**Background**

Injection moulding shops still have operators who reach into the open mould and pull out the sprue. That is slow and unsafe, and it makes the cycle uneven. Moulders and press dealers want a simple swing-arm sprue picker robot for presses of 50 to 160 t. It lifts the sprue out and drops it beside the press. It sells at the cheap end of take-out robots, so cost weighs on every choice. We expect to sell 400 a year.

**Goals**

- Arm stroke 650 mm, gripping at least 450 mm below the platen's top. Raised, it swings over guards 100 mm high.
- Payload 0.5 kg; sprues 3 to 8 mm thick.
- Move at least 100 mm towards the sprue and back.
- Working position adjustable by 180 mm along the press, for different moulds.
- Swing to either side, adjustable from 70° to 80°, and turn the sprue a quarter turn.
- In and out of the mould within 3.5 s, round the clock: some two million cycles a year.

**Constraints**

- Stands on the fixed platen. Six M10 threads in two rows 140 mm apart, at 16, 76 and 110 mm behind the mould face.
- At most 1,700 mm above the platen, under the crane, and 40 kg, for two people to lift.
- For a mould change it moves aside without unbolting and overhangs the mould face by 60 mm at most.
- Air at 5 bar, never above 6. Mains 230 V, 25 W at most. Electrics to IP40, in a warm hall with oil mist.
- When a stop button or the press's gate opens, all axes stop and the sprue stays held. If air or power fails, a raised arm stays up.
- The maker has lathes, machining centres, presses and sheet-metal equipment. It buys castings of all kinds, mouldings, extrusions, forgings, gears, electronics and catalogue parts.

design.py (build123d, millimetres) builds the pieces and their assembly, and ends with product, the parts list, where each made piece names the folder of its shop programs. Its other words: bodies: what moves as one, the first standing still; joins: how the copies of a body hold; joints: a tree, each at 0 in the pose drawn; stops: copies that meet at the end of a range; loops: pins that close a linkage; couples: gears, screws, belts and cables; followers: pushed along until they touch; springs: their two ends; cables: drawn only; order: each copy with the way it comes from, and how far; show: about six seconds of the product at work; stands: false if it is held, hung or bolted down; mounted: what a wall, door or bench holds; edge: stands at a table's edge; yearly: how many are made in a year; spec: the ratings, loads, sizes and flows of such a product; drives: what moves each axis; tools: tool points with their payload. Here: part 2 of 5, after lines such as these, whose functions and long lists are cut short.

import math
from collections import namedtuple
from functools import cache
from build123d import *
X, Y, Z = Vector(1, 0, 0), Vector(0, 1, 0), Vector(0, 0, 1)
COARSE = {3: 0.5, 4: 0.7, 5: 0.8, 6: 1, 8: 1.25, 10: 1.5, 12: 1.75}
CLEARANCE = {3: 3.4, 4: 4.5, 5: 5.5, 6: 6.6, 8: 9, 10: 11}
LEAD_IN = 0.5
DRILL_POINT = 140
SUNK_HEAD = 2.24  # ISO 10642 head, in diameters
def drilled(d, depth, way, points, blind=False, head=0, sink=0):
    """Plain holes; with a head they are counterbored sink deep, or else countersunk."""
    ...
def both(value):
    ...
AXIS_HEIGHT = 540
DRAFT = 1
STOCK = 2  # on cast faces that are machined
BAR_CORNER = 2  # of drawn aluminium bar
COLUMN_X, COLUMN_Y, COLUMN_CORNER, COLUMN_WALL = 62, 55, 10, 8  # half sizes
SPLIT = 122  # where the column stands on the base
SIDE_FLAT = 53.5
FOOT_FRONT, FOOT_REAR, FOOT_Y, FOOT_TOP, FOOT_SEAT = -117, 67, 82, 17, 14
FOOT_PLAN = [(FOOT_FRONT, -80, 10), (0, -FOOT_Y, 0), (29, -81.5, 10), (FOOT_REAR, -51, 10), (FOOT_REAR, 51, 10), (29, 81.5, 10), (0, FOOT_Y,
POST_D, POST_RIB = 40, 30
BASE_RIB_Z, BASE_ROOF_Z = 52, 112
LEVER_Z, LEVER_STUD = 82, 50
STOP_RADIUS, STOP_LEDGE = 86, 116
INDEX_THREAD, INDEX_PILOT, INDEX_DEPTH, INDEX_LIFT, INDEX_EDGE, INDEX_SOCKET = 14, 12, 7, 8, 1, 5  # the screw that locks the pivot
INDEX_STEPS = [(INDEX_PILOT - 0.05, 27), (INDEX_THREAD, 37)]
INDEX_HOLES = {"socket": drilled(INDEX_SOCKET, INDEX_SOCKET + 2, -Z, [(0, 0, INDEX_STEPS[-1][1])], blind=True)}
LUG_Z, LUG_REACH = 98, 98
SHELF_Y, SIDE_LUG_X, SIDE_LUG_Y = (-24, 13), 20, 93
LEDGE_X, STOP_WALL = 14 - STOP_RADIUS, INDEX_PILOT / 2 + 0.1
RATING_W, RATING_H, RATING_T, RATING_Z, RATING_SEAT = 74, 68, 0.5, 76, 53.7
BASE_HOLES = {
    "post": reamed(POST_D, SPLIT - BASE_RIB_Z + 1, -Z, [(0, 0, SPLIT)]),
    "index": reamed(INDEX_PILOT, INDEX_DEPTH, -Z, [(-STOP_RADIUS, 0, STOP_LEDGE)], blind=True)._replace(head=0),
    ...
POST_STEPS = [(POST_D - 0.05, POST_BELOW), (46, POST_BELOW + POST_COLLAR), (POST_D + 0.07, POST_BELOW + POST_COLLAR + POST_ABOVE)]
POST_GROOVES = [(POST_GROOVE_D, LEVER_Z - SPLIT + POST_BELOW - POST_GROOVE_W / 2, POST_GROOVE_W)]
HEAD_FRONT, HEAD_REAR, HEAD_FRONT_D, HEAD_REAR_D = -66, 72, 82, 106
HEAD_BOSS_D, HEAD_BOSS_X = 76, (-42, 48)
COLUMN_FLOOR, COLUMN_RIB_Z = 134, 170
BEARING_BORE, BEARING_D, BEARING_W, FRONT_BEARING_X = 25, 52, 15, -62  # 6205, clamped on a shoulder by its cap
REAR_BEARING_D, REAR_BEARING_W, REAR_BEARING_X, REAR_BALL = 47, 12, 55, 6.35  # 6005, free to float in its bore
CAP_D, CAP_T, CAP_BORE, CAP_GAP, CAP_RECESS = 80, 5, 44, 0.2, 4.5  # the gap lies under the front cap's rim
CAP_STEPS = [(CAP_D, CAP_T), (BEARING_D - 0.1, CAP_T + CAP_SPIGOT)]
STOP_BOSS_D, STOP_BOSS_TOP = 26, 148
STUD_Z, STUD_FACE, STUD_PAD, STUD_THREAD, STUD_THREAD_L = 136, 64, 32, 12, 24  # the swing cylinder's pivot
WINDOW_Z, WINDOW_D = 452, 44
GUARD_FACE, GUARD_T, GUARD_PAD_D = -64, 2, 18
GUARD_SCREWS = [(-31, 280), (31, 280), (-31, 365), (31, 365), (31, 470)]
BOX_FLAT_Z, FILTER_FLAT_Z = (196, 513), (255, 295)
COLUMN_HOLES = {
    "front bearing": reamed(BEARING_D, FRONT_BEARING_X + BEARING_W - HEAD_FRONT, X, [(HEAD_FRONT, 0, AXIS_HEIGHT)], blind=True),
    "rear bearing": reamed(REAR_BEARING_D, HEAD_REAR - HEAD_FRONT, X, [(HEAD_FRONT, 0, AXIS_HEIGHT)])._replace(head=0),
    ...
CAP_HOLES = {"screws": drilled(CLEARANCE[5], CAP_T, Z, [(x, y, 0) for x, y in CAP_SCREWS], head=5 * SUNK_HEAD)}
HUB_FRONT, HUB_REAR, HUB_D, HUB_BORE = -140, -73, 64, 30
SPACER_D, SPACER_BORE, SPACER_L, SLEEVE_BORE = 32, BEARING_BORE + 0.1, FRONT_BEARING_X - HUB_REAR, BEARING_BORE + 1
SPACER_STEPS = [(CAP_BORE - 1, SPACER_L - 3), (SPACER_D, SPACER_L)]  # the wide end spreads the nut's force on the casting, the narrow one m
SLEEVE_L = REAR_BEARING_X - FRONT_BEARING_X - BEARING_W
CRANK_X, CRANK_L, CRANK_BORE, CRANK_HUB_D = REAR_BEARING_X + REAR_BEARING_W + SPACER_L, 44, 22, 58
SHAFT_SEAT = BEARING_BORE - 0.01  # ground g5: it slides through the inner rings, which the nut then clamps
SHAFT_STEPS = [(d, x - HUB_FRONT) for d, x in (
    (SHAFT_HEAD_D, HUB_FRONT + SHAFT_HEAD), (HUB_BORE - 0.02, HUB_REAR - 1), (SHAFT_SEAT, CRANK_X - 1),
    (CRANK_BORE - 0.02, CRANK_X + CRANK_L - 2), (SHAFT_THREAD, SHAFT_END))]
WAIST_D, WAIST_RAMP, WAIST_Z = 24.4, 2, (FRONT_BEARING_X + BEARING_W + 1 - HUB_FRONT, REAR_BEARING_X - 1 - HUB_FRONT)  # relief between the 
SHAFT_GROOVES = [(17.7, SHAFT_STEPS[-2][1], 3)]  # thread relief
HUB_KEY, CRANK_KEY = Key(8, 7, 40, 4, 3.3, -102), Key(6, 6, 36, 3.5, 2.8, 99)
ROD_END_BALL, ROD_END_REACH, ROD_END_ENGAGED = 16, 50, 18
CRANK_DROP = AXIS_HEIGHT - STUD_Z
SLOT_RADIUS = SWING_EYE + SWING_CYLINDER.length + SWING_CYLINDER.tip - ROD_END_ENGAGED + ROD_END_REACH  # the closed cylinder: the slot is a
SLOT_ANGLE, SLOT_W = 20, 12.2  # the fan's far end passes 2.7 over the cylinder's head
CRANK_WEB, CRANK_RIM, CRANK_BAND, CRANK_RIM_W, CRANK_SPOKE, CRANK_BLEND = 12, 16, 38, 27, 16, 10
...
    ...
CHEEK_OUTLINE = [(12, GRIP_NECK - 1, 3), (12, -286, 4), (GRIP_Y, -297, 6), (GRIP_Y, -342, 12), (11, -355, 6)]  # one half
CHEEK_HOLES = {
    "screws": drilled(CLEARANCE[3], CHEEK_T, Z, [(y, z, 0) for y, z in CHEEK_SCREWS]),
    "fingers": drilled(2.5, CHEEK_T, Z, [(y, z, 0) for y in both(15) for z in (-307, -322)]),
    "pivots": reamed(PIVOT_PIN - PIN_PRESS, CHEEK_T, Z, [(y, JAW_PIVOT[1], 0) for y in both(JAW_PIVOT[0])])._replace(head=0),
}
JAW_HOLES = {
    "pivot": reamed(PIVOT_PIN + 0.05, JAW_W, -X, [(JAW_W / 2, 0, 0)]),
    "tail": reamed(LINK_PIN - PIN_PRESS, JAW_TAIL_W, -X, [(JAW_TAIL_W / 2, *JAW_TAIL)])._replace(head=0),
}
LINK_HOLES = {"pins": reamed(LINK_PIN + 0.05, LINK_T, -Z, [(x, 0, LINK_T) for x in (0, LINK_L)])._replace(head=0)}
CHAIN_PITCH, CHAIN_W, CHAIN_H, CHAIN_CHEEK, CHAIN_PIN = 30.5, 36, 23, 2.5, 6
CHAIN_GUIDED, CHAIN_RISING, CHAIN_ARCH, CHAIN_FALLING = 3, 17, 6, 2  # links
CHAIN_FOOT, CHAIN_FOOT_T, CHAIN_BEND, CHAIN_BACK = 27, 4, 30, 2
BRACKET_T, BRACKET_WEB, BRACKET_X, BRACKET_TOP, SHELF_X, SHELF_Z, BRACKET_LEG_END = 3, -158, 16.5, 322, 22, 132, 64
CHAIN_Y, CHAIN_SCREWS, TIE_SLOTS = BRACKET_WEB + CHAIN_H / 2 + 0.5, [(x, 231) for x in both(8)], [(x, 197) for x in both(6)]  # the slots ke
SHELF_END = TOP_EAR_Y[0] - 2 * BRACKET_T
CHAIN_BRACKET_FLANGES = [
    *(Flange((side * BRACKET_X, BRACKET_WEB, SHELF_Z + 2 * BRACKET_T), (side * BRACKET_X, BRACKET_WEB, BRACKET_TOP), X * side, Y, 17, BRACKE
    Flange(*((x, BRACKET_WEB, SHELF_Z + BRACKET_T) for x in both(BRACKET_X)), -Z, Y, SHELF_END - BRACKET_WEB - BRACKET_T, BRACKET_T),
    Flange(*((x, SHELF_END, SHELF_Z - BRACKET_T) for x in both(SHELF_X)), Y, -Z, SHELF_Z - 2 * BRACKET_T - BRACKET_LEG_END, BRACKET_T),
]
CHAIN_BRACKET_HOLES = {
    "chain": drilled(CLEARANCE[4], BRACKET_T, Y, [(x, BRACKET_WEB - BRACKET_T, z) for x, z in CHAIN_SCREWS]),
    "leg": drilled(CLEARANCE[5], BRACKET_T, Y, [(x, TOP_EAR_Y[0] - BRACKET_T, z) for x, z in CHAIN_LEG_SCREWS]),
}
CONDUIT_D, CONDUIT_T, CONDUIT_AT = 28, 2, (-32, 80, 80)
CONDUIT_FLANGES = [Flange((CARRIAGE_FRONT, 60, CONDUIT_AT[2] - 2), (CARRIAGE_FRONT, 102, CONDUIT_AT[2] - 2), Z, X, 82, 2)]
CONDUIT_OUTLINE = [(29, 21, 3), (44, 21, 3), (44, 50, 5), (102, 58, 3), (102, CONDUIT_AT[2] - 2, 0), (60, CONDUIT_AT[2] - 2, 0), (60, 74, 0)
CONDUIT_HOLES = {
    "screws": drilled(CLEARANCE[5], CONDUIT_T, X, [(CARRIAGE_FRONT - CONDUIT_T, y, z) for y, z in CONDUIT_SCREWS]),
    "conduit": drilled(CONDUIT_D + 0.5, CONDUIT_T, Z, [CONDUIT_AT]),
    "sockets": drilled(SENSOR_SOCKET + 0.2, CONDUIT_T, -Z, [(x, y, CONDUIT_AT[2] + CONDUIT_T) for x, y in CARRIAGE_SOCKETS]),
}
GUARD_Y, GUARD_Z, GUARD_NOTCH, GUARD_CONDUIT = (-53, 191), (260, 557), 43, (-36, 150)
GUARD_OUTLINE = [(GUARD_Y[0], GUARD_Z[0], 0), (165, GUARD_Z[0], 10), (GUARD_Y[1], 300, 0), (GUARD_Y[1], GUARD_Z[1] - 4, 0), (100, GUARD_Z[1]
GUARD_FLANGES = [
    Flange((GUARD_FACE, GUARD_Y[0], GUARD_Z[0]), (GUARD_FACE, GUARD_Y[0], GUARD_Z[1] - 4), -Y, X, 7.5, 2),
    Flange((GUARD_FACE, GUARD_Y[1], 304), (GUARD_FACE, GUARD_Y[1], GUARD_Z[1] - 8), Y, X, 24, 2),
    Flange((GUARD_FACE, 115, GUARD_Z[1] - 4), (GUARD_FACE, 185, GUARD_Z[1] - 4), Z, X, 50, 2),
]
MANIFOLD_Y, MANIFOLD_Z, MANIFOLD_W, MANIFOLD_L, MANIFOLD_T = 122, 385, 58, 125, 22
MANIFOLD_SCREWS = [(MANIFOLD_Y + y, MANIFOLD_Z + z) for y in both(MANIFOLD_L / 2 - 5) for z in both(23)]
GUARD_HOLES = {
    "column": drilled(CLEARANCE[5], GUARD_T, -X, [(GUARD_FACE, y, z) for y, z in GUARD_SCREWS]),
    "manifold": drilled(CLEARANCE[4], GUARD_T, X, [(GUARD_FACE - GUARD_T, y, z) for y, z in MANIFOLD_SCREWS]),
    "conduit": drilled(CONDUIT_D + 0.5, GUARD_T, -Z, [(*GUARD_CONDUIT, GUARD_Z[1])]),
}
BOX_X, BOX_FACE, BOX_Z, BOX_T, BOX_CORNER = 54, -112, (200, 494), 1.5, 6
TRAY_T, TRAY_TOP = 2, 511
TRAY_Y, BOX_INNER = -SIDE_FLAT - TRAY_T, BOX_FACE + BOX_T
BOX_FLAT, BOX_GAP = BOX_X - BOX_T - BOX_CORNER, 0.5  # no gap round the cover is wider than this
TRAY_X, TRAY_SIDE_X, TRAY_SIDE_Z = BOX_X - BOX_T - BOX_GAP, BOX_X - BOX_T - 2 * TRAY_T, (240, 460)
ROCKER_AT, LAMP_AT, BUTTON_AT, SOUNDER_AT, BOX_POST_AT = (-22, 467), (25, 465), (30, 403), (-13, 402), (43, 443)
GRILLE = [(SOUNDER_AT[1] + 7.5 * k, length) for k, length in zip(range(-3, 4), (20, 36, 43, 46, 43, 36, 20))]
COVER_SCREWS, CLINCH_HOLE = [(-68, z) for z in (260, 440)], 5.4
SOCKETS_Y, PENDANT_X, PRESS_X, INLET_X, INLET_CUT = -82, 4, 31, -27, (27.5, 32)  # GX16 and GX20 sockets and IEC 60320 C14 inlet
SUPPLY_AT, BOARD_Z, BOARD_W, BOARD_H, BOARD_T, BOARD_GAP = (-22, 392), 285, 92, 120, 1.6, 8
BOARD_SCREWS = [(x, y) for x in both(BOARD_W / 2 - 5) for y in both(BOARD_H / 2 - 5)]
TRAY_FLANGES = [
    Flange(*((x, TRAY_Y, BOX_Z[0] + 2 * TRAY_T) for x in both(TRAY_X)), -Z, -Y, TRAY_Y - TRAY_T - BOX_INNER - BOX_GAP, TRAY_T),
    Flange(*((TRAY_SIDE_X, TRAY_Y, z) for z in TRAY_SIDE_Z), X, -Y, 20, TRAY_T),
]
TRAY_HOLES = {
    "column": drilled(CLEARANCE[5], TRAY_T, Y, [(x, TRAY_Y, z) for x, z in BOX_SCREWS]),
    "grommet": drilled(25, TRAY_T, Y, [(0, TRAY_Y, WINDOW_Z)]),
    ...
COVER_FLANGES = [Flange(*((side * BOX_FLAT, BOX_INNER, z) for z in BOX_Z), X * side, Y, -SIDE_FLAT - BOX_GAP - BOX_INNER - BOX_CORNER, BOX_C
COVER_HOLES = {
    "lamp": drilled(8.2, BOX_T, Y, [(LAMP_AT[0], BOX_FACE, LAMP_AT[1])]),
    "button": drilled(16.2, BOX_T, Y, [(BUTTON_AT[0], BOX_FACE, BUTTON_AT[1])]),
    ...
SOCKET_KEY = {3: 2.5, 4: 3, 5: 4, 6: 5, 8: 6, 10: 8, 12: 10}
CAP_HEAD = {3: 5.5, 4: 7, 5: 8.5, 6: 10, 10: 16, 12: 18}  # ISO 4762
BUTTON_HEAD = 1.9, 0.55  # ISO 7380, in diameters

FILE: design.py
BLOCK_SCREWS = [(y, z) for y in both(BLOCK_PITCH / 2) for z in both(BLOCK_PITCH / 2)]
LOCK_PORT = 38
LOCK_CYLINDER_SCREWS = drilled(CLEARANCE[4], LOCK_BODY_L, -Z, [(x, y, LOCK_BODY_L) for x in both(LOCK_BOLTS / 2) for y in both(LOCK_BOLTS / 2)], head=7.5, sink=4)
VALVE_SEAT, COIL_PLUG, PRESSURE_SWITCH_L, FILTER_Y = GUARD_FACE + MANIFOLD_T, (25, 0, 44), 40, 88
SHUT_OFF_L, SHUT_OFF_STEM, SLEEVE_Z = 50, 16, (8, 32)  # the hand valve before the regulator
MANIFOLD_HOLES = drilled(CLEARANCE[4], MANIFOLD_T, -X, [(VALVE_SEAT, y, z) for y, z in MANIFOLD_SCREWS])
MANIFOLD_PORTS = {
    name: Plane((GUARD_FACE + MANIFOLD_T / 2, MANIFOLD_Y + y, MANIFOLD_Z + side * MANIFOLD_W / 2), x_dir=Y, z_dir=Z * side).location
    for name, y, side in (("supply", -21, -1), ("exhaust A", 4, -1), ("exhaust B", 26, -1), ("feed", -42, -1), ("switch", -21, 1), ("relief", 21, 1))}
BAND_W, BAND_T, LUG_T = 5, 0.8, 0.8
TIE_W, TIE_T, TIE_HEAD, LOOP_BUNDLE, CHAIN_BUNDLE = 3.6, 1, (4, 6, 5), 11.5, 9.5
SOCKET_FACE, SOCKET_TAIL, PLUG_THREAD_L, PLUG_L = 3, 15, 6.5, 43
REED_L, REED_W, TERMINAL_H, SOUNDER_DEPTH, SOUNDER_FLANGE = 36, 8, 16, 22, 7
PROXIMITY_TOP, SENSOR_GAP, SENSOR_THREAD = -95, 1, 9.5  # it sees the aluminium plate within 2
ROCKER_TABS = [(x, y) for y in (0, 10) for x in both(5.5)]
BUTTON_TABS = [(x, y) for y in both(3) for x in both(3)]  # two contacts
INLET_TABS = [(-7, 3), (7, 3), (0, 9)]  # live, neutral, earth


def chain_headings(rolled=0):
    """Each link's angle from upright, when the arch has rolled down by so many links; the rising run leans until the falling one stands over the arm."""
    lean, links = 0, range(CHAIN_RISING + CHAIN_ARCH + CHAIN_FALLING)
    for _ in range(30):
        free = [lean + (180 - lean) * min(max((k + 1 + rolled - CHAIN_RISING) / (CHAIN_ARCH + 1), 0), 1) for k in links]
        lean += math.degrees((-CHAIN_Y / CHAIN_PITCH - sum(math.sin(math.radians(angle)) for angle in free)) / (CHAIN_RISING - rolled))
    return [0] * CHAIN_GUIDED + free


def chain_rise(headings):
    return CHAIN_PITCH * sum(math.cos(math.radians(angle)) for angle in headings)


def chain_bends(headings):
    return [angle - before for angle, before in zip([*headings, 180], [0, *headings])]


CHAIN_HEADINGS = chain_headings()
CHAIN_START = PROFILE_TOP + CHAIN_FOOT - chain_rise(CHAIN_HEADINGS)
ANCHOR_SCREWS = drilled(CLEARANCE[4], CHAIN_FOOT_T, -Y, [(x, BRACKET_WEB - CHAIN_Y + CHAIN_FOOT_T, z - CHAIN_START + CHAIN_PITCH) for x, z in CHAIN_SCREWS], head=4 * SUNK_HEAD)


# ---------------------------------------------------------------- features

LOW = (Align.CENTER, Align.CENTER, Align.MIN)


def facing(at, way, across=None):
    """A place at a point, its z along way."""
    return Plane(at, x_dir=across, z_dir=way).location


def block(xs, ys, zs, mode=Mode.ADD):
    with Locations([(min(xs), min(ys), min(zs))]):
        Box(*(abs(b - a) for a, b in (xs, ys, zs)), align=Align.MIN, mode=mode)


def bar(d, at, way, length, mode=Mode.ADD, draft=0):
    with Locations(facing(at, way)):
        if draft:
            Cone(d / 2, d / 2 - length * math.tan(math.radians(draft)), length, align=LOW, mode=mode)
        else:
            Cylinder(d / 2, length, align=LOW, mode=mode)


def outline(corners, plane=Plane.XY):
    """A sketch through corners (u, v) or (u, v, radius)."""
    with BuildSketch() as sketch:
        Polygon(*[corner[:2] for corner in corners], align=None)
        for u, v, *radius in corners:
            if any(radius):
                fillet(sketch.vertices().sort_by_distance((u, v, 0))[0], radius[0])
    return plane * sketch.sketch


def oblong(us, vs, radius, plane=Plane.XY):
    return outline([(us[0], vs[0], radius), (us[1], vs[0], radius), (us[1], vs[1], radius), (us[0], vs[1], radius)], plane)


def mirrored(half, axis):
    """Corners of a symmetric outline, from one half; axis 0 turns u round, 1 turns v."""
    return [*half, *(tuple(-value if k == axis else value for k, value in enumerate(corner)) for corner in reversed(half))]


def kinks(sketch):
    """The vertices at which a sketch's outline turns sharply."""
    ends = lambda vertex: [edge % t for edge in sketch.edges() for t in (0, 1) if (edge @ t - Vector(vertex)).length < 1e-4]
    return [vertex for vertex in sketch.vertices() if len(ways := ends(vertex)) == 2 and ways[0].cross(ways[1]).length > 0.05]


def drafted(sketch, *lengths, draft=DRAFT, mode=Mode.ADD):
    """Draws a sketch out of the parting plane along x, one way or both, with draft."""
    prisms = [Solid.extrude_taper(face if length > 0 else -face, X * length, draft) for face in sketch.faces() for length in lengths]
    add(prisms[0].fuse(*prisms[1:]) if len(prisms) > 1 else prisms[0], mode=mode)


def blend(part, radius, x=None):
    """Fillets a casting's inside corners: all of them, or those that lie across x."""
    faces = {}
    for face in part.faces():
        for edge in face.edges():
            faces.setdefault(edge, []).append(face.normal_at(edge @ 0.4))
    hollow = [edge for edge, (a, *others) in faces.items() for b in others if a.cross(b).length > 0.3 and part.is_inside(edge @ 0.4 + (a - b) / 20)]
    fillet([edge for edge in hollow if x is None or all(abs((edge @ t).X - x) < 0.1 for t in (0, 0.5, 1))], radius)


def turned(points, mode=Mode.ADD):
    """A half section (radius, z) revolved about z."""
    revolve(outline(points, Plane.XZ), Axis.Z, mode=mode)


def contour(steps, edge=LEAD_IN):
    """The (radius, z) outline of a stepped shaft from z = 0; steps are (diameter, z of its end), and every outer corner is chamfered."""
    points, start = [], 0
    for k, (d, end) in enumerate(steps):
        r = d / 2
        before, after = (steps[j][0] / 2 if 0 <= j < len(steps) else 0 for j in (k - 1, k + 1))
        points += [(r - edge, start), (r, start + edge)] if r - before > edge > 0 else [(r, start)]
        points += [(r, end - edge), (r - edge, end)] if r - after > edge > 0 else [(r, end)]
        start = end
    return points


def stepped(steps, grooves=(), edge=LEAD_IN, mode=Mode.ADD):
    """A stepped shaft along z with grooves (diameter, z, width)."""
    turned([(0, 0), *contour(steps, edge), (0, steps[-1][1])], mode)
    for d, z, width in grooves:
        outer = max(step for step, end in steps) / 2 + 1
        turned([(d / 2, z), (outer, z), (outer, z + width), (d / 2, z + width)], Mode.SUBTRACT)


def tube(steps, inner, edge=LEAD_IN):
    length = steps[-1][1]
    turned([(inner / 2 + edge, 0), *contour(steps, edge), (inner / 2 + edge, length), (inner / 2, length - edge), (inner / 2, edge)])


def hole_section(holes):
    r, top = holes.d / 2, max(holes.d, holes.head) / 2
    points = [(0, -1), (top, -1)]
    if holes.sink:
        points += [(top, holes.sink), (r, holes.sink)]
    elif holes.head:
        points += [(top, 0), (r, top - r)]
    points.append((r, holes.depth))
    depth = holes.depth
    if holes.kind == "tap" and holes.blind:
        r, depth = r - holes.pitch / 2, depth + 3 * holes.pitch
        points += [(r, holes.depth), (r, depth)]
    point = r / math.tan(math.radians(DRILL_POINT / 2)) if holes.blind and holes.kind in ("tap", "drill") else 0
    return [*points, (0, depth + point)]


def make_holes(table):
    for holes in table.values():
        cutter = Solid.revolve(outline(hole_section(holes), Plane.XZ).face(), 360, Axis.Z)
        with Locations([facing(point, holes.way) for point in holes.points]):
            add(cutter, mode=Mode.SUBTRACT)


def fold(flanges, thickness):
    """Bends flanges up from a sheet."""
    for flange in flanges:
        inner, outer = flange.radius, flange.radius + thickness
        with BuildSketch() as section:
            with Locations((0, inner)):
                Circle(outer)
                Circle(inner, mode=Mode.SUBTRACT)
                Rectangle(outer, outer, align=(Align.MIN, Align.MAX), mode=Mode.INTERSECT)
            with Locations((inner, inner)):
                Rectangle(thickness, flange.length, align=Align.MIN)
        span = Vector(flange.end) - Vector(flange.start)
        extrude(Plane(flange.start, x_dir=flange.out, z_dir=flange.out.cross(flange.up)) * section.sketch, span.length, dir=span)


def slot(length, width, plane, depth, mode=Mode.SUBTRACT):
    """A round-ended slot along the plane's x, cut in along its normal."""
    with BuildSketch() as sketch:
        SlotOverall(length, width)
    extrude(plane * sketch.sketch, depth, mode=mode)


def across(x):
    return Plane.YZ.offset(x)


# ---------------------------------------------------------------- base and column


def column_section():
    """Half the column's plan, with draft from the parting at x = 0."""
    narrow = COLUMN_Y - COLUMN_X * math.tan(math.radians(DRAFT))
    return [(COLUMN_X, narrow, COLUMN_CORNER), (0, COLUMN_Y, 0), (-COLUMN_X, narrow, COLUMN_CORNER)]


@cache
def base_skin():
    low, high = -STOCK + FOOT_FRONT * math.tan(math.radians(DRAFT)), SPLIT + STOCK + 1
    with BuildPart() as skin:
        for reach in (FOOT_FRONT - 1, FOOT_REAR + 1):  # the two halves of the pattern
            with BuildPart() as half:
                drafted(oblong(both(2 * FOOT_Y), (low, FOOT_TOP + 1), 0, Plane.YZ), reach)
                extrude(outline(FOOT_PLAN, Plane.XY.offset(low - 1)), SPLIT, mode=Mode.INTERSECT)
                extrude(outline(mirrored(column_section(), 1), Plane.XY.offset(FOOT_SEAT - 4)), SPLIT)
                block((0, reach), both(2 * FOOT_Y), (low - 1, 2 * SPLIT), Mode.INTERSECT)
                fillet([edge for edge in half.edges() if FOOT_SEAT < edge.center().Z < FOOT_TOP + 2 and 1 < abs(edge.center().X) < COLUMN_X + 1 and abs(edge.center().Y) < COLUMN_Y + 1], 3)
        drafted(oblong(SHELF_Y, (LUG_Z, high + 6), 4, across(2 - COLUMN_X)), COLUMN_X - 2 - LUG_REACH)
        drafted(oblong((COLUMN_Y - 4, SIDE_LUG_Y), (LUG_Z, high + 6), 4, Plane.YZ), SIDE_LUG_X)
        drafted(oblong(both(2 * FOOT_Y), (-SPLIT, high), 0, Plane.YZ), FOOT_FRONT - 2, FOOT_REAR + 2, mode=Mode.INTERSECT)
        blend(skin.part, 2, -COLUMN_X)
    return skin.part


def room(corners):
    """A core that fills the column's inside, from its outline across the swing axis."""
    with BuildPart() as core:
        drafted(corners, *both(COLUMN_X - COLUMN_WALL))
        ends = core.faces().sort_by(Axis.X)
        fillet(ends[0].edges() + ends[-1].edges(), 3)
    return core.part


@cache
def base_core():
    inner = COLUMN_Y - COLUMN_WALL
    with BuildPart() as core:
        add(room(outline(mirrored([(inner, -40, 5), (inner, BASE_ROOF_Z, 5), (POST_RIB, BASE_ROOF_Z, 5), (POST_RIB, BASE_RIB_Z, 5)], 0), Plane.YZ)))
        bar(POST_D - 3 * STOCK, (0, 0, BASE_RIB_Z - 10), Z, SPLIT - BASE_RIB_Z + 45)
    return core.part


def stop_reliefs():
    """Where the lifted index screw comes to rest: over its hole, and turned clear of the mould."""
    return (oblong((-2 * LUG_REACH, LEDGE_X), (-STOP_WALL, LUG_REACH), 4.5, Plane.XY.offset(STOP_LEDGE)),
            oblong((-20, STOP_WALL), (COLUMN_Y + 2, 2 * LUG_REACH), 6.5, Plane.XY.offset(LUG_Z - 1)))


def rating_recess():
    return oblong(both(RATING_W / 2 + 0.5), [RATING_Z + z for z in both(RATING_H / 2 + 0.5)], 5.5, Plane.XZ.offset(RATING_SEAT))


@cache
def make_base():
    with BuildPart() as base:
        add(base_skin())
        add(base_core(), mode=Mode.SUBTRACT)
        block(both(2 * FOOT_Y), both(2 * FOOT_Y), (0, SPLIT), Mode.INTERSECT)
        for relief in stop_reliefs():
            extrude(relief, SPLIT, mode=Mode.SUBTRACT)
        extrude(rating_recess(), 3, mode=Mode.SUBTRACT)
        make_holes(BASE_HOLES)
    return base.part


@cache
def make_rating_plate():
    with BuildPart() as plate:
        extrude(oblong(both(RATING_W / 2), both(RATING_H / 2), 5), RATING_T)
    return plate.part


@cache
def make_pivot_post():
    with BuildPart() as post:
        stepped(POST_STEPS, POST_GROOVES, 1)
    return post.part


@cache
def make_index_screw():
    with BuildPart() as index:
        stepped(INDEX_STEPS, edge=INDEX_EDGE)
        make_holes(INDEX_HOLES)
        hexagon(INDEX_SOCKET, INDEX_STEPS[-1][1], -INDEX_SOCKET, Mode.SUBTRACT)
    return index.part


@cache
def column_skin():
    low = SPLIT - STOCK - 2
    with BuildPart() as skin:
        extrude(outline(mirrored(column_section(), 1), Plane.XY.offset(low - 2)), AXIS_HEIGHT - low + 2)
        revolve(outline([(COLUMN_X, 0), *column_section(), (-COLUMN_X, 0)], Plane.XY.offset(AXIS_HEIGHT)), Axis((0, 0, AXIS_HEIGHT), X), 180)
        bar(HEAD_REAR_D, (COLUMN_X - 12, 0, AXIS_HEIGHT), X, HEAD_REAR + STOCK - COLUMN_X + 12, draft=DRAFT)
        fillet(skin.edges().group_by(Axis.X)[-1], 5)
        bar(HEAD_FRONT_D, (2 - COLUMN_X, 0, AXIS_HEIGHT), -X, 2 - COLUMN_X - HEAD_FRONT + STOCK, draft=3)
        for y, z in GUARD_SCREWS:
            bar(GUARD_PAD_D, (2 - COLUMN_X, y, z), -X, 2 - COLUMN_X - GUARD_FACE + STOCK, draft=3)
        drafted(oblong(both(STUD_PAD / 2), (low - STUD_PAD, STUD_Z + STUD_PAD / 2), STUD_PAD / 2 - 2, across(COLUMN_X - 2)), STUD_FACE + STOCK - COLUMN_X + 2, draft=3)
        with BuildPart(mode=Mode.PRIVATE) as boss:  # carries the index screw
            half = STOP_BOSS_D / 2
            extrude(outline([(2 - COLUMN_X, -half - 1), (2 - COLUMN_X, half + 1), (-LUG_REACH, half, half - 1), (-LUG_REACH, -half, half - 1)], Plane.XY.offset(low - 2)), 40)
            drafted(oblong(both(COLUMN_Y), (0, STOP_BOSS_TOP + 0.5), 0, across(3 - COLUMN_X)), -50, mode=Mode.INTERSECT)
        add(boss.part)
        drafted(oblong(both(2 * COLUMN_Y), (low, 2 * AXIS_HEIGHT), 0, Plane.YZ), *both(110), mode=Mode.INTERSECT)
        blend(skin.part, 3)
    return skin.part


@cache
def column_core():
    inner = COLUMN_Y - COLUMN_WALL
    half = [(POST_RIB, COLUMN_RIB_Z, 5), (POST_RIB, COLUMN_FLOOR, 5), (inner, COLUMN_FLOOR, 5), (inner, AXIS_HEIGHT + inner, inner - 1)]
    with BuildPart() as core:
        add(room(outline(mirrored(half, 0), Plane.YZ)))
        for x, way in zip(both(COLUMN_X), (X, -X)):  # the bearings' bosses
            bar(HEAD_BOSS_D, (x, 0, AXIS_HEIGHT), way, abs(x - HEAD_BOSS_X[x > 0]), Mode.SUBTRACT, draft=3)
        fillet([edge for edge in core.edges().filter_by(GeomType.CIRCLE) if abs(edge.radius - HEAD_BOSS_D / 2) < 1 and abs(edge.arc_center.X) > HEAD_BOSS_X[1] + 1], 3)
        bar(REAR_BEARING_D - 3 * STOCK, (HEAD_FRONT - 30, 0, AXIS_HEIGHT), X, HEAD_REAR - HEAD_FRONT + 60)
        bar(BEARING_D - 3 * STOCK, (FRONT_BEARING_X + BEARING_W - STOCK, 0, AXIS_HEIGHT), -X, FRONT_BEARING_X + BEARING_W - STOCK - HEAD_FRONT + 30)
        bar(POST_D - 3 * STOCK, (0, 0, SPLIT - 40), Z, COLUMN_RIB_Z - SPLIT + 50)
        bar(WINDOW_D, (0, -COLUMN_Y - 30, WINDOW_Z), Y, 2 * COLUMN_Y + 60)
    return core.part


@cache
def make_column():
    with BuildPart() as column:
        add(column_skin())
        add(column_core(), mode=Mode.SUBTRACT)
        block(both(200), both(200), (0, SPLIT), Mode.SUBTRACT)
        block((HEAD_FRONT - 10, HEAD_FRONT), both(COLUMN_Y), (AXIS_HEIGHT - COLUMN_Y, AXIS_HEIGHT + COLUMN_Y), Mode.SUBTRACT)
        block((HEAD_REAR, HEAD_REAR + 10), both(COLUMN_Y), (AXIS_HEIGHT - COLUMN_Y, AXIS_HEIGHT + COLUMN_Y), Mode.SUBTRACT)
        block((GUARD_FACE - 10, GUARD_FACE), both(COLUMN_Y), (GUARD_Z[0], AXIS_HEIGHT - COLUMN_Y), Mode.SUBTRACT)
        block((STUD_FACE, STUD_FACE + 10), both(COLUMN_Y), (SPLIT, COLUMN_RIB_Z), Mode.SUBTRACT)
        block(both(COLUMN_X), (-COLUMN_Y - 1, -SIDE_FLAT), BOX_FLAT_Z, Mode.SUBTRACT)
        block(both(COLUMN_X), (SIDE_FLAT, COLUMN_Y + 1), FILTER_FLAT_Z, Mode.SUBTRACT)
        make_holes(COLUMN_HOLES)
    return column.part


# ---------------------------------------------------------------- swing joint


@cache
def make_bearing_cap():
    with BuildPart() as cap:
        stepped(CAP_STEPS)
        Hole(CAP_BORE / 2)
        make_holes(CAP_HOLES)
    return cap.part


def shaft_waist():
    start, end = WAIST_Z
    return [(SHAFT_SEAT / 2, start), (WAIST_D / 2, start + WAIST_RAMP), (WAIST_D / 2, end - WAIST_RAMP), (SHAFT_SEAT / 2, end)]


@cache
def make_swing_shaft():
    with BuildPart() as shaft:
        stepped(SHAFT_STEPS, SHAFT_GROOVES)
        turned([(SHAFT_SEAT, WAIST_Z[0]), *shaft_waist(), (SHAFT_SEAT, WAIST_Z[1])], Mode.SUBTRACT)
        for key, seat in ((HUB_KEY, HUB_BORE), (CRANK_KEY, CRANK_BORE)):
            slot(key.length, key.w, Plane((0, seat / 2 - key.shaft_depth, key.x - HUB_FRONT), x_dir=Z, z_dir=Y), key.h)
    return shaft.part


@cache
def make_shaft_spacer():
    with BuildPart() as spacer:
        tube(SPACER_STEPS, SPACER_BORE)
    return spacer.part


@cache
def make_bearing_sleeve():
    with BuildPart() as sleeve:
        tube([(SPACER_D, SLEEVE_L)], SLEEVE_BORE)
    return sleeve.part


def flats(width, zs):
    for side in both(1):
        block(both(COLLAR_D), (side * width / 2, side * COLLAR_D), zs, Mode.SUBTRACT)


@cache
def make_cylinder_stud():
    with BuildPart() as stud:
        stepped(STUD_STEPS, [STUD_RELIEF])
        flats(STUD_FLATS, STUD_FLATS_Z)
        make_holes(JOURNAL_HOLES)
    return stud.part


@cache
def make_crank_bolt():
    with BuildPart() as bolt:
        stepped(BOLT_STEPS, [BOLT_RELIEF])
        flats(BOLT_FLATS, BOLT_FLATS_Z)
        make_holes(JOURNAL_HOLES)
    return bolt.part


def slot_point(angle):
    """A point of the crank's slot, across the swing axis."""
    return (-SLOT_RADIUS * math.sin(math.radians(angle)), SLOT_RADIUS * math.cos(math.radians(angle)) - CRANK_DROP)


def slot_band(width):
    with BuildSketch() as band:
        SlotArc(Edge.make_three_point_arc(*(slot_point(a) for a in (-SLOT_ANGLE, 0, SLOT_ANGLE))), width)
    return band.sketch


def keyway(key, bore, xs):
    block(xs, both(key.w / 2), (0, bore / 2 + key.hub_depth), Mode.SUBTRACT)


@cache
def crank_casting():
    parting = CRANK_L - CRANK_RIM / 2
    with BuildSketch() as fan:
        add(slot_band(CRANK_BAND))
        Circle(CRANK_HUB_D / 2 + 3)
        for side in both(1):
            SlotArc(Edge.make_three_point_arc(*((side * y, z) for y, z in CRANK_SPOKE_ARC)), CRANK_SPOKE)
        fillet(kinks(fan), CRANK_BLEND)
    with BuildPart() as casting:
        for way in both(1):  # the two halves of the pattern
            with BuildPart() as half:
                extrude(across(parting) * fan.sketch, CRANK_WEB / 2, dir=X * way)
                draft(half.faces().filter_by(GeomType.CYLINDER), Plane(X * parting, z_dir=X * way), 5)
        drafted(across(parting) * slot_band(CRANK_RIM_W), *both(CRANK_RIM / 2 + STOCK), draft=3)
        bar(CRANK_HUB_D, (parting, 0, 0), -X, parting + STOCK, draft=3)
        bar(CRANK_HUB_D, (parting, 0, 0), X, CRANK_RIM / 2 + STOCK, draft=3)
        for way in both(1):
            web = casting.faces().filter_by(lambda face: abs(face.center().X - parting - way * CRANK_WEB / 2) < 0.001 and face.area > 5000)[0]
            fillet([edge for wire in web.inner_wires() for edge in wire.edges() if not Face(wire).is_inside((parting + way * CRANK_WEB / 2, 0, -CRANK_HUB_D))], 2)
    return casting.part


@cache
def make_crank():
    with BuildPart() as crank:
        add(crank_casting())
        block((0, CRANK_L), both(200), both(200), Mode.INTERSECT)
        block((0, CRANK_L - CRANK_RIM), both(200), (-200, -CRANK_HUB_D), Mode.SUBTRACT)
        extrude(across(0) * slot_band(SLOT_W), CRANK_L, mode=Mode.SUBTRACT)
        make_holes(CRANK_HOLES)
        keyway(CRANK_KEY, CRANK_BORE, (0, CRANK_L))
    return crank.part


# ---------------------------------------------------------------- kick frame


def tongue_relief(side, x, radius):
    """What is cut from the end of a cross piece so that it fits inside the beam."""
    half = [(BEAM_Y, TONGUE_Z, 1.5), (TONGUE_Y - radius + 1, TONGUE_Z, radius), (TONGUE_Y - radius + 1, 2 * FRAME_Z, 0), (BEAM_Y + 25, 2 * FRAME_Z, 0)]
    return outline([(side * y, z, r) for y, z, r in mirrored(half, 1)], across(x))


@cache
def root_casting():
    with BuildPart() as casting:
        drafted(oblong(both(BEAM_Y + STOCK + 1), both(FRAME_Z + 0.5), 3, across(ROOT_FRONT)), ROOT_REAR - ROOT_FRONT)
        bar(HUB_D + 1, (ROOT_FRONT, 0, 0), X, STOCK - ROOT_FRONT, draft=1.5)
        bar(HUB_D + 1, (ROOT_FRONT, 0, 0), -X, HUB_REAR - HUB_FRONT + ROOT_FRONT + STOCK, draft=2)
        for side in both(1):
            drafted(oblong(sorted(side * y for y in ROOT_POCKET_Y), both(ROOT_POCKET_Z), 8, across(ROOT_REAR)), -ROOT_POCKET_DEPTH, draft=4, mode=Mode.SUBTRACT)
        blend(casting.part, 3)
    return casting.part

@cache
def make_root_bracket():
    with BuildPart() as bracket:
        add(root_casting())
        block((HUB_FRONT - HUB_REAR, 0), both(200), both(200), Mode.INTERSECT)
        for side in both(1):
            extrude(tongue_relief(side, ROOT_FRONT, ROOT_RUN_OUT), -ROOT_FRONT, dir=X, mode=Mode.SUBTRACT)
        make_holes(ROOT_HOLES)
        keyway(HUB_KEY, HUB_BORE, both(100))
    return bracket.part


@cache
def end_casting():
    with BuildSketch() as arch:
        RectangleRounded(2 * END_Y, 2 * FRAME_Z + 1, 5)
        with BuildLine():
            crown = ThreePointArc((-ARCH_FOOT, FRAME_Z), (0, ARCH_TOP), (ARCH_FOOT, FRAME_Z))
            Line(crown @ 0, crown @ 1)
        make_face()
        with BuildLine():
            ThreePointArc((-GAP_Y, GAP_SPRING), (0, GAP_TOP), (GAP_Y, GAP_SPRING))
            Polyline((GAP_Y, GAP_SPRING), (GAP_Y, -50), (-GAP_Y, -50), (-GAP_Y, GAP_SPRING))
        make_face(mode=Mode.SUBTRACT)
        fillet(kinks(arch.sketch), 4)
    with BuildPart() as casting:
        drafted(across(0) * arch.sketch, END_T, draft=2)
        for side in both(1):
            drafted(oblong(sorted((side * END_PAD_Y, side * (END_Y - 2))), both(FRAME_Z - 0.7), 4, across(END_T - 2)), END_PAD - END_T + 2, draft=2)
            bar(END_BOSS_D, (END_T - 2, side * ROD_Y, 0), X, END_BOSS + STOCK - END_T + 2, draft=3)
        fillet([edge for edge in casting.edges().filter_by(GeomType.CIRCLE) if abs(edge.center().X - END_T) < 0.01 and END_BOSS_D / 2 - 1 < edge.radius < END_BOSS_D / 2], 3)
    return casting.part


@cache
def make_end_plate():
    with BuildPart() as plate:
        add(end_casting())
        block((END_BOSS, 50), both(200), both(50), Mode.SUBTRACT)
        for side in both(1):
            extrude(tongue_relief(side, BEAM_FRONT - END_X, END_RUN_OUT), END_BOSS, dir=X, mode=Mode.SUBTRACT)
        make_holes(END_HOLES)
    return plate.part


@cache
def make_guide_rod():
    with BuildPart() as rod:
        stepped(ROD_STEPS)
        make_holes(ROD_HOLES)
    return rod.part


def beam_section():
    return outline(mirrored(BEAM_SECTION, 1))


@cache
def make_beam():
    with BuildPart() as beam:
        extrude(Plane.YZ * beam_section(), BEAM_REAR - BEAM_FRONT)
        with BuildSketch(Plane((0, BEAM_WEB, 0), x_dir=X, z_dir=-Y)):
            for x, length in TICKS:
                with Locations((x, 0)):
                    SlotOverall(length, TICK_W, rotation=90)
        extrude(amount=TICK_DEPTH, both=True, mode=Mode.SUBTRACT)
        make_holes(BEAM_HOLES)
    return beam.part


def kick_bar_blank():
    with BuildPart() as blank:
        extrude(oblong(both(BAR_Y), both(BAR_Z), 3, Plane.YZ), BAR_T)
    return blank.part


@cache
def make_kick_bar():
    with BuildPart() as kick_bar:
        add(kick_bar_blank())
        make_holes(BAR_HOLES)
        for side in both(1):
            block((0, BAR_T), (side * ROD_Y, side * BAR_Y), both(SLIT / 2), Mode.SUBTRACT)
    return kick_bar.part


def rear_stop_blank():
    with BuildPart() as blank:
        extrude(outline(REAR_STOP_OUTLINE, Plane.YZ), REAR_STOP_T)
    return blank.part


@cache
def make_rear_stop():
    with BuildPart() as stop:
        add(rear_stop_blank())
        make_holes(REAR_STOP_HOLES)
        block((0, REAR_STOP_T), (REAR_STOP_LUG, 0), both(SLIT / 2), Mode.SUBTRACT)
    return stop.part


# ---------------------------------------------------------------- carriage and drop lock


@cache
def carriage_skin():
    parting, low, high = across(CARRIAGE_FRONT), CARRIAGE_BOTTOM - STOCK - 1, CARRIAGE_TOP + STOCK + 1
    with BuildPart() as skin:
        drafted(outline(CARRIAGE_OUTLINE, parting), CARRIAGE_BACK - CARRIAGE_FRONT)
        drafted(oblong(both(CHANNEL_Y), (low, high), 4, parting), CHANNEL_REAR - CARRIAGE_FRONT)
        drafted(oblong((TOP_EAR_Y[0] - STOCK - 1, TOP_EAR_Y[1]), (TOP_EAR_Z - 1, high), 4, parting), TOP_EAR_X - CARRIAGE_FRONT)
        drafted(oblong((CHANNEL_Y, LOW_EAR_Y), (low, LOW_EAR_Z + STOCK + 1), 4, parting), LOW_EAR_X - CARRIAGE_FRONT)
        block((CARRIAGE_FRONT + 1, CHANNEL_REAR), (TOP_EAR_Y[1] - 6, 4 - CHANNEL_Y), (TOP_EAR_Z + 1, CARRIAGE_TOP + 1))  # the ears grow out of the channel's walls
        extrude(outline(LOW_EAR_WEB, Plane.XY.offset(CARRIAGE_BOTTOM - 1)), NOSE_WALL + 2, dir=Z)
        for y in both(ROD_Y):
            bar(HOUSING_D, (CARRIAGE_FRONT, y, 0), X, HOUSING_REAR + STOCK - CARRIAGE_FRONT, draft=DRAFT)
            bar(HOUSING_D, (CARRIAGE_FRONT, y, 0), -X, CARRIAGE_FRONT - HOUSING_FRONT + STOCK, draft=3)
        bar(KICK_BOSS_D + 2, (CARRIAGE_FRONT, 0, 0), -X, CARRIAGE_FRONT - KICK_BOSS_X + STOCK, draft=8)
    return skin.part


@cache
def carriage_casting():
    with BuildPart() as casting:
        add(carriage_skin())
        drafted(oblong(both(CHANNEL_INNER - 1), both(120), 0, across(CHANNEL_REAR)), CARRIAGE_BACK + STOCK - CHANNEL_REAR, draft=2, mode=Mode.SUBTRACT)
        for x in (CARRIAGE_FRONT, CARRIAGE_BACK + STOCK):
            blend(casting.part, 2, x)
    return casting.part


@cache
def make_carriage():
    with BuildPart() as carriage:
        add(carriage_casting())
        block((HOUSING_FRONT, HOUSING_REAR), both(200), (CARRIAGE_BOTTOM, CARRIAGE_TOP), Mode.INTERSECT)
        block((HOUSING_FRONT, KICK_BOSS_X), both(KICK_BOSS_D), both(KICK_BOSS_D), Mode.SUBTRACT)
        block((CARRIAGE_BACK, HOUSING_REAR), both(CHANNEL_INNER), both(120), Mode.SUBTRACT)
        block(both(100), (-100, TOP_EAR_Y[0]), (TOP_EAR_Z - 4, 100), Mode.SUBTRACT)
        make_holes(CARRIAGE_HOLES)
    return carriage.part


@cache
def make_bush_spacer():
    with BuildPart() as spacer:
        tube([(BUSH_SPACER_D, BUSH_SPACER_L)], BUSH_SPACER_BORE)
    return spacer.part


def housing_relief():
    with BuildSketch() as relief:
        with Locations((-ROD_Y, 0)):
            Circle(HOUSING_D / 2)
        with Locations((BUFFER_BLOCK_SIDE, 0)):
            Rectangle(HOUSING_D, 1.5 * HOUSING_D, align=(Align.MAX, Align.CENTER))
    return across(BUFFER_BLOCK_FRONT) * relief.sketch


@cache
def make_buffer_block():
    with BuildPart() as buffer_block:
        extrude(outline(BUFFER_BLOCK_OUTLINE, across(BUFFER_BLOCK_EAR[0])), BUFFER_BLOCK_REAR - BUFFER_BLOCK_EAR[0])
        block((BUFFER_BLOCK_EAR[0], BUFFER_BLOCK_FRONT), both(200), (BUFFER_BLOCK_EAR[1], 100), Mode.SUBTRACT)
        extrude(housing_relief(), HOUSING_REAR - BUFFER_BLOCK_FRONT, mode=Mode.SUBTRACT)
        make_holes(BUFFER_BLOCK_HOLES)
    return buffer_block.part


@cache
def make_lock_bracket():
    with BuildPart() as bracket:
        extrude(outline(LOCK_BRACKET_OUTLINE, Plane.XZ), LOCK_BRACKET_T)
        make_holes(LOCK_BRACKET_HOLES)
    return bracket.part


@cache
def make_lock_guide():
    with BuildPart() as guide:
        extrude(oblong(both(LOCK_SIDE / 2), both(LOCK_SIDE / 2), BAR_CORNER), LOCK_GUIDE_L)
        make_holes(LOCK_GUIDE_HOLES)
    return guide.part


@cache
def make_lock_pin():
    with BuildPart() as pin:
        stepped(LOCK_PIN_STEPS, STUD_GROOVES, STUD_EDGE)
    return pin.part


@cache
def make_lock_knob():
    with BuildPart() as knob:
        stepped(LOCK_KNOB_STEPS, STUD_GROOVES, STUD_EDGE)
    return knob.part


@cache
def make_chain_bracket():
    with BuildPart() as bracket:
        block(both(BRACKET_X), (BRACKET_WEB - BRACKET_T, BRACKET_WEB), (SHELF_Z + BRACKET_T, BRACKET_TOP))
        fold(CHAIN_BRACKET_FLANGES, BRACKET_T)
        shelf = Plane.XY.offset(SHELF_Z)
        extrude(outline(mirrored([(BRACKET_X, BRACKET_WEB + BRACKET_T), (SHELF_X, BRACKET_WEB + 3 * BRACKET_T), (SHELF_X, SHELF_END)], 0), shelf), BRACKET_T, dir=-Z)
        extrude(oblong(both(10), (-149, -125), 7, shelf), -BRACKET_T, mode=Mode.SUBTRACT)  # for the tubes
        for x, z in TIE_SLOTS:
            slot(8.5, 4, Plane((x, BRACKET_WEB, z), x_dir=X, z_dir=-Y), BRACKET_T)
        make_holes(CHAIN_BRACKET_HOLES)
    return bracket.part


@cache
def make_conduit_bracket():
    with BuildPart() as bracket:
        extrude(outline(CONDUIT_OUTLINE, across(CARRIAGE_FRONT)), -CONDUIT_T)
        fold(CONDUIT_FLANGES, CONDUIT_T)
        make_holes(CONDUIT_HOLES)
    return bracket.part


# ---------------------------------------------------------------- arm


def profile_section():
    x, y = PROFILE_X - PROFILE_WALL, PROFILE_Y - PROFILE_WALL
    rib = PROFILE_RIB[1] - PROFILE_X
    with BuildSketch() as section:
        RectangleRounded(2 * PROFILE_X, 2 * PROFILE_Y, 3)
        add(outline(mirrored([(rib, PROFILE_RIB[0] - 2, 1), (-x, PROFILE_RIB[0] + 1, 1), (-x, 14, 1), (-2, 14, 3), (-2, y, 1), (2, y, 1), (2, 14, 3), (x, 14, 1)], 1)), mode=Mode.SUBTRACT)
        with Locations(PROFILE_PORTS):
            Circle((5 - COARSE[5]) / 2, mode=Mode.SUBTRACT)  # screw ports
    return section.sketch


@cache
def make_arm_profile():
    with BuildPart() as profile:
        extrude(Plane.XY.offset(PROFILE_BOTTOM) * profile_section(), PROFILE_TOP - PROFILE_BOTTOM)
        make_holes(PROFILE_HOLES)
    return profile.part


@cache
def make_arm_stop():
    with BuildPart() as stop:
        extrude(outline(ARM_STOP_OUTLINE), ARM_STOP_H)
        block(both(50), (-60, ARM_STOP_NECK), (0, ARM_STOP_H - ARM_STOP_EAR), Mode.SUBTRACT)
        extrude(outline(mirrored(ARM_STOP_SLOT, 1)), ARM_STOP_H, mode=Mode.SUBTRACT)
        make_holes(ARM_STOP_HOLES)
    return stop.part


@cache
def make_arm_stop_shoe():
    """It lies on the rail at z = 0; its lips hook over the stop."""
    with BuildPart() as shoe:
        extrude(oblong(both(SHOE_INSIDE + SHOE_LIP), both(SHOE_W / 2), 1), SHOE_T + SHOE_LIP)
        block(both(SHOE_INSIDE), both(SHOE_W), (SHOE_T, SHOE_T + SHOE_LIP), Mode.SUBTRACT)
    return shoe.part


@cache
def make_arm_plate():
    with BuildPart() as plate:
        extrude(outline(PLATE_OUTLINE, Plane.XY.offset(PLATE_BOTTOM)), PLATE_T)
        make_holes(PLATE_HOLES)
    return plate.part


# ---------------------------------------------------------------- wrist and gripper


def wrist_notch():
    deep, wide, _ = WRIST_NOTCH
    return oblong((WRIST_X[0] - 15, WRIST_X[0] + deep), both(wide), 4.5, Plane.XY.offset(PLATE_BOTTOM))


@cache
def make_wrist_body():
    with BuildPart() as body:
        extrude(oblong(WRIST_X, both(WRIST_Y), BAR_CORNER, Plane.XY.offset(WRIST_BOTTOM)), PLATE_BOTTOM - WRIST_BOTTOM)
        extrude(wrist_notch(), -WRIST_NOTCH[2], mode=Mode.SUBTRACT)
        make_holes(WRIST_HOLES)
    return body.part


@cache
def make_wrist_cap():
    with BuildPart() as cap:
        extrude(oblong(both(WRIST_CAP_W / 2), both(WRIST_CAP_H / 2), 6), WRIST_CAP_T)
        make_holes(WRIST_CAP_HOLES)
    return cap.part


def rack_gaps():
    """Where the gaps lie along the rack; the pinion's tooth stands in one of them."""
    first = WRIST_Y - math.pi * MODULE * (RACK_TEETH // 2 + 2)
    return [first + math.pi * MODULE * k for k in range(RACK_TEETH)]


@cache
def make_wrist_piston():
    slope, half, line = math.tan(math.radians(20)), math.pi * MODULE / 4 + BACKLASH / 2, -RACK_PITCH_LINE
    with BuildPart() as rack:
        stepped(RACK_STEPS, RACK_GROOVES)
        block((-RACK_D, line - MODULE), both(RACK_D), [RACK_L / 2 + z for z in both(RACK_FLAT / 2)], Mode.SUBTRACT)
        with BuildSketch(Plane.XZ):
            with Locations([(line, z) for z in rack_gaps()]):
                Polygon(*mirrored([(-1.5 * MODULE, -half - 1.5 * MODULE * slope), (1.25 * MODULE, 1.25 * MODULE * slope - half)], 1), align=None)
        extrude(amount=RACK_D, both=True, mode=Mode.SUBTRACT)
    return rack.part


def tooth_gap():
    """The gap between two involute teeth of the pinion, about +x."""
    base, involute = PITCH_RADIUS * math.cos(math.radians(20)), lambda angle: math.tan(angle) - angle
    half = lambda r: (math.pi * MODULE / 2 + BACKLASH) / (2 * PITCH_RADIUS) - involute(math.radians(20)) + involute(math.acos(min(base / r, 1)))
    polar = lambda r, side: (r * math.cos(half(r)), side * r * math.sin(half(r)))
    radii, root = [base + (PITCH_RADIUS + 1.2 * MODULE - base) * k / 4 for k in range(5)], PITCH_RADIUS - 1.25 * MODULE
    with BuildSketch() as gap:
        with BuildLine():
            for side in both(1):
                Spline([polar(r, side) for r in radii])
            Polyline(polar(base, -1), polar(root, -1), polar(root, 1), polar(base, 1))
            Line(polar(radii[-1], -1), polar(radii[-1], 1))
        make_face()
    return gap.sketch


@cache
def make_wrist_shaft():
    with BuildPart() as shaft:
        stepped(WRIST_SHAFT_STEPS, edge=WRIST_SHAFT_EDGE)
        with BuildSketch(Plane.XY.offset(RACK_Z - WRIST_SHAFT_END)):
            with PolarLocations(0, PINION_TEETH, 180 / PINION_TEETH):
                add(tooth_gap())
        extrude(amount=PINION_W / 2, both=True, mode=Mode.SUBTRACT)
        make_holes(WRIST_SHAFT_HOLES)
    return shaft.part


@cache
def make_gripper_clamp():
    with BuildPart() as clamp:
        extrude(oblong(both(GRIP_X), both(GRIP_Y), BAR_CORNER, Plane.XY.offset(GRIP_TOP)), CLAMP_TOP - GRIP_TOP)
        make_holes(CLAMP_HOLES)
    return clamp.part


def switch_slot():
    return Plane((-GRIP_X, SWITCH_SLOT_Y, sum(SWITCH_SLOT_Z) / 2), x_dir=Z, z_dir=X)


@cache
def make_gripper_body():
    with BuildPart() as body:
        extrude(oblong(both(GRIP_X), both(GRIP_Y), BAR_CORNER, Plane.XY.offset(GRIP_BOTTOM)), GRIP_TOP - GRIP_BOTTOM)
        for side in both(1):
            block((side * CHEEK_X, side * GRIP_X), both(GRIP_Y), (GRIP_BOTTOM, GRIP_NECK), Mode.SUBTRACT)
        slot(SWITCH_SLOT_Z[1] - SWITCH_SLOT_Z[0], SWITCH_SLOT_W, switch_slot(), SWITCH_SLOT_W)
        make_holes(GRIP_HOLES)
    return body.part


@cache
def make_gripper_piston():
    with BuildPart() as piston:
        stepped(PISTON_STEPS, PISTON_GROOVES)
        for side in both(1):
            block((side * JAW_TAIL_W / 2, side * STEM_D), both(STEM_D), (0, STEM_FLAT_L), Mode.SUBTRACT)
        make_holes(PISTON_HOLES)
    return piston.part


@cache
def make_gripper_spring():
    with BuildPart() as spring:
        Cylinder(SPRING_D / 2, SPRING_FITTED, align=LOW)
        Hole(SPRING_D / 2 - SPRING_WIRE)
    return spring.part


@cache
def make_cheek():
    with BuildPart() as cheek:
        extrude(outline(mirrored(CHEEK_OUTLINE, 0)), CHEEK_T)
        make_holes(CHEEK_HOLES)
    return cheek.part


@cache
def make_jaw():
    face = -JAW_PIVOT[0]
    with BuildPart() as jaw:
        with BuildSketch(Plane.YZ) as side:
            Circle(JAW_HUB)
            SlotCenterPoint(Vector(*JAW_TAIL) / 2, JAW_TAIL, LINK_W)
            Polygon((-4, 0), (-4, JAW_PAD + 4), (face, JAW_PAD), (face, JAW_TIP), (JAW_BACK - 2, JAW_TIP), (JAW_BACK + 3, 0), align=None)
            fillet([vertex for vertex in kinks(side.sketch_local) if vertex.Y > JAW_PAD + 1], 3.5)
            with Locations([(face, z) for z in JAW_GROOVES_Z]):
                RegularPolygon(TOOTH_DEPTH, 4, mode=Mode.SUBTRACT)
        extrude(amount=JAW_W / 2, both=True)
        with BuildSketch(Plane.XY.offset(JAW_TIP)):
            with Locations([(x, face) for x in JAW_GROOVES_X]):
                RegularPolygon(TOOTH_DEPTH, 4)
        extrude(amount=JAW_PAD + 4 - JAW_TIP, mode=Mode.SUBTRACT)
        extrude(oblong(both(JAW_W / 2), (JAW_TIP, 100), JAW_CORNER, Plane.XZ), 20, both=True, mode=Mode.INTERSECT)
        for way in both(1):
            block((way * JAW_TAIL_W / 2, way * JAW_W), both(20), (JAW_HUB + 2, 40), Mode.SUBTRACT)
        make_holes(JAW_HOLES)
    return jaw.part


@cache
def make_jaw_link():
    with BuildPart() as link:
        slot(LINK_L + LINK_W, LINK_W, Plane((LINK_L / 2, 0, 0)), LINK_T, Mode.ADD)
        make_holes(LINK_HOLES)
    return link.part


# ---------------------------------------------------------------- valve guard and control box


@cache
def make_valve_guard():
    with BuildPart() as guard:
        with BuildSketch(across(GUARD_FACE)):
            add(outline(GUARD_OUTLINE))
            with Locations((0, AXIS_HEIGHT + GUARD_NOTCH / 2)):
                SlotCenterToCenter(GUARD_NOTCH, 2 * GUARD_NOTCH, rotation=90, mode=Mode.SUBTRACT)
        extrude(amount=-GUARD_T)
        fold(GUARD_FLANGES, GUARD_T)
        make_holes(GUARD_HOLES)
    return guard.part


@cache
def make_box_tray():
    with BuildPart() as tray:
        with BuildSketch(Plane.XZ.offset(SIDE_FLAT)):
            add(outline(mirrored([(TRAY_X, BOX_Z[0] + 2 * TRAY_T, 0), (TRAY_X, TRAY_TOP, 4)], 0)))
            add(oblong((TRAY_SIDE_X, BOX_X), TRAY_SIDE_Z, 0), mode=Mode.SUBTRACT)
            with Locations([(TRAY_X, z + way * TRAY_T) for z, way in zip(TRAY_SIDE_Z, both(1))]):
                Rectangle(6 * TRAY_T, 2 * TRAY_T, mode=Mode.SUBTRACT)  # bend reliefs, closed by the column
        extrude(amount=TRAY_T)
        fold(TRAY_FLANGES, TRAY_T)
        fillet(tray.edges().filter_by(Axis.Z).group_by(Axis.Y)[0], BOX_CORNER - BOX_GAP)
        block([INLET_X + x for x in both(INLET_CUT[0] / 2)], [SOCKETS_Y + y for y in both(INLET_CUT[1] / 2)], (BOX_Z[0], BOX_Z[0] + TRAY_T), Mode.SUBTRACT)
        make_holes(TRAY_HOLES)
    return tray.part

@cache
def make_box_cover():
    with BuildPart() as cover:
        block(both(BOX_FLAT), (BOX_FACE, BOX_INNER), BOX_Z)
        fold(COVER_FLANGES, BOX_T)
        block([ROCKER_AT[0] + x for x in both(11.1)], (BOX_FACE, BOX_INNER), [ROCKER_AT[1] + z for z in both(15.1)], Mode.SUBTRACT)  # cut-out 30.2 x 22.2
        for z, length in GRILLE:
            slot(length, 3, Plane((SOUNDER_AT[0], BOX_FACE, z), x_dir=X, z_dir=Y), BOX_T)
        make_holes(COVER_HOLES)
    return cover.part


@cache
def make_box_top():
    """It is welded flush into the cover, all along its front and sides."""
    half = [(BOX_X - BOX_T, TRAY_Y - BOX_GAP, 0), (BOX_X - BOX_T, BOX_INNER, BOX_CORNER)]
    with BuildPart() as top:
        extrude(outline(mirrored(half, 0), Plane.XY.offset(BOX_Z[1])), BOX_T, dir=-Z)
    return top.part


@cache
def make_control_board():
    with BuildPart() as board:
        extrude(oblong(both(BOARD_W / 2), both(BOARD_H / 2), 0), BOARD_T)
        with Locations(BOARD_SCREWS):
            Hole(3.2 / 2)
    return board.part


# ---------------------------------------------------------------- bought: fasteners, bearings and guides


def hexagon(flats, z, height, mode=Mode.ADD):
    with BuildSketch() as sketch:
        RegularPolygon(flats / 2, 6, major_radius=False)
    extrude(Plane.XY.offset(z) * sketch.sketch, height, mode=mode)


def bore(d, at, way, length):
    bar(d, at, way, length, Mode.SUBTRACT)


@cache
def make_screw(standard, d, length):
    shank = [(0, -length), (0.4 * d, -length), (d / 2, 0.1 * d - length)]
    rim, dome = BUTTON_HEAD[0] * d / 2, BUTTON_HEAD[1] * d
    top, key, head = {
        "ISO4762": (d, SOCKET_KEY[d], [(d / 2, 0), (CAP_HEAD.get(d, 0) / 2, 0), (CAP_HEAD.get(d, 0) / 2, 0.9 * d), (CAP_HEAD.get(d, 0) / 2 - 0.1 * d, d)]),
        "ISO7380": (dome, 0.6 * d, [(d / 2, 0), (rim, 0), (rim, 0.15 * dome), (0.9 * rim, 0.4 * dome), (0.42 * rim, dome)]),
        "ISO10642": (0, 0.6 * d, [(d / 2, (1 - SUNK_HEAD) * d / 2), (SUNK_HEAD * d / 2, 0)]),
        "ISO4026": (0, d / 2, [(d / 2, 0)]),
    }[standard]
    with BuildPart() as screw:
        turned([*shank, *head, (0, top)])
        hexagon(key, top, -0.45 * d, Mode.SUBTRACT)
    return screw.part


@cache
def make_nut(d, flats, height):
    with BuildPart() as nut:
        hexagon(flats, 0, height)
        stepped([(1.16 * flats, height)], edge=min(0.06 * flats, height / 4), mode=Mode.INTERSECT)
        Hole(d / 2)
    return nut.part


@cache
def make_lock_nut(d, flats, height, overall):
    with BuildPart() as nut:
        hexagon(flats, 0, height)
        turned([(0, height), (0.47 * flats, height), (0.4 * flats, overall), (0, overall)])
        Hole(d / 2)
    return nut.part


@cache
def make_clinch_nut():
    with BuildPart() as nut:
        turned([(2, -0.9), (CLINCH_HOLE / 2, -0.9), (CLINCH_HOLE / 2, 0), (3.95, 0), (3.95, 2), (2, 2)])
    return nut.part


@cache
def make_floating_ring(outer):
    """A ring of the rear bearing."""
    with BuildPart() as ring:
        add(make_ring(32.5, REAR_BEARING_D, REAR_BEARING_W, 0.3) if outer else make_ring(BEARING_BORE, 32.4, REAR_BEARING_W))
        with Locations((0, 0, REAR_BEARING_W / 2)):
            Torus((BEARING_BORE + REAR_BEARING_D) / 4, REAR_BALL / 2 + (0 if outer else 0.05), mode=Mode.ADD if outer else Mode.SUBTRACT)
    return ring.part


@cache
def make_ring(inner, outer, length, edge=0):
    """A washer, bearing ring, bush or clinch standoff."""
    with BuildPart() as ring:
        stepped([(outer, length)], edge=edge)
        Hole(inner / 2)
    return ring.part


@cache
def make_pin(d, length):
    with BuildPart() as pin:
        stepped([(d, length)], edge=0.3)
    return pin.part


@cache
def make_o_ring(inner):
    with BuildPart() as ring:
        Torus((inner + RING_CORD) / 2, RING_CORD / 2)
    return ring.part


@cache
def make_key(key):
    with BuildPart() as parallel_key:
        slot(key.length, key.w, Plane.XY, key.h, Mode.ADD)
    return parallel_key.part


@cache
def make_dog_screw():
    """ISO 4028 M5, its point on z = 0."""
    length = GRIP_Y - SMALL_BORE / 2 + DOG_DEPTH
    with BuildPart() as screw:
        stepped([(DOG_D, DOG_L), (5, length)], edge=0.3)
        hexagon(2.5, length, -3, Mode.SUBTRACT)
    return screw.part


@cache
def make_clamping_lever():
    with BuildPart() as lever:
        turned([(0, -LEVER_STUD), (6, -LEVER_STUD), (6, 0), (10.5, 0), (10.5, 10), (14, 10), (14, 37), (11, 41), (0, 41)])
        extrude(outline([(8, 20), (108, 53, 3), (106, 62, 3), (8, 38)], Plane.XZ), 7, both=True)
    return lever.part


@cache
def make_rod_end():
    with BuildPart() as eye:
        bar(30, (0, -6, 0), Y, 12)
        turned([(0, -ROD_END_REACH), (8.75, -ROD_END_REACH), (8.75, -22), (5.5, -13), (0, -13)])
        hexagon(19, -ROD_END_REACH, 6.5)
        Sphere(11.15, mode=Mode.SUBTRACT)
        bore(12, (0, 0, -ROD_END_REACH), Z, 22)
    return eye.part
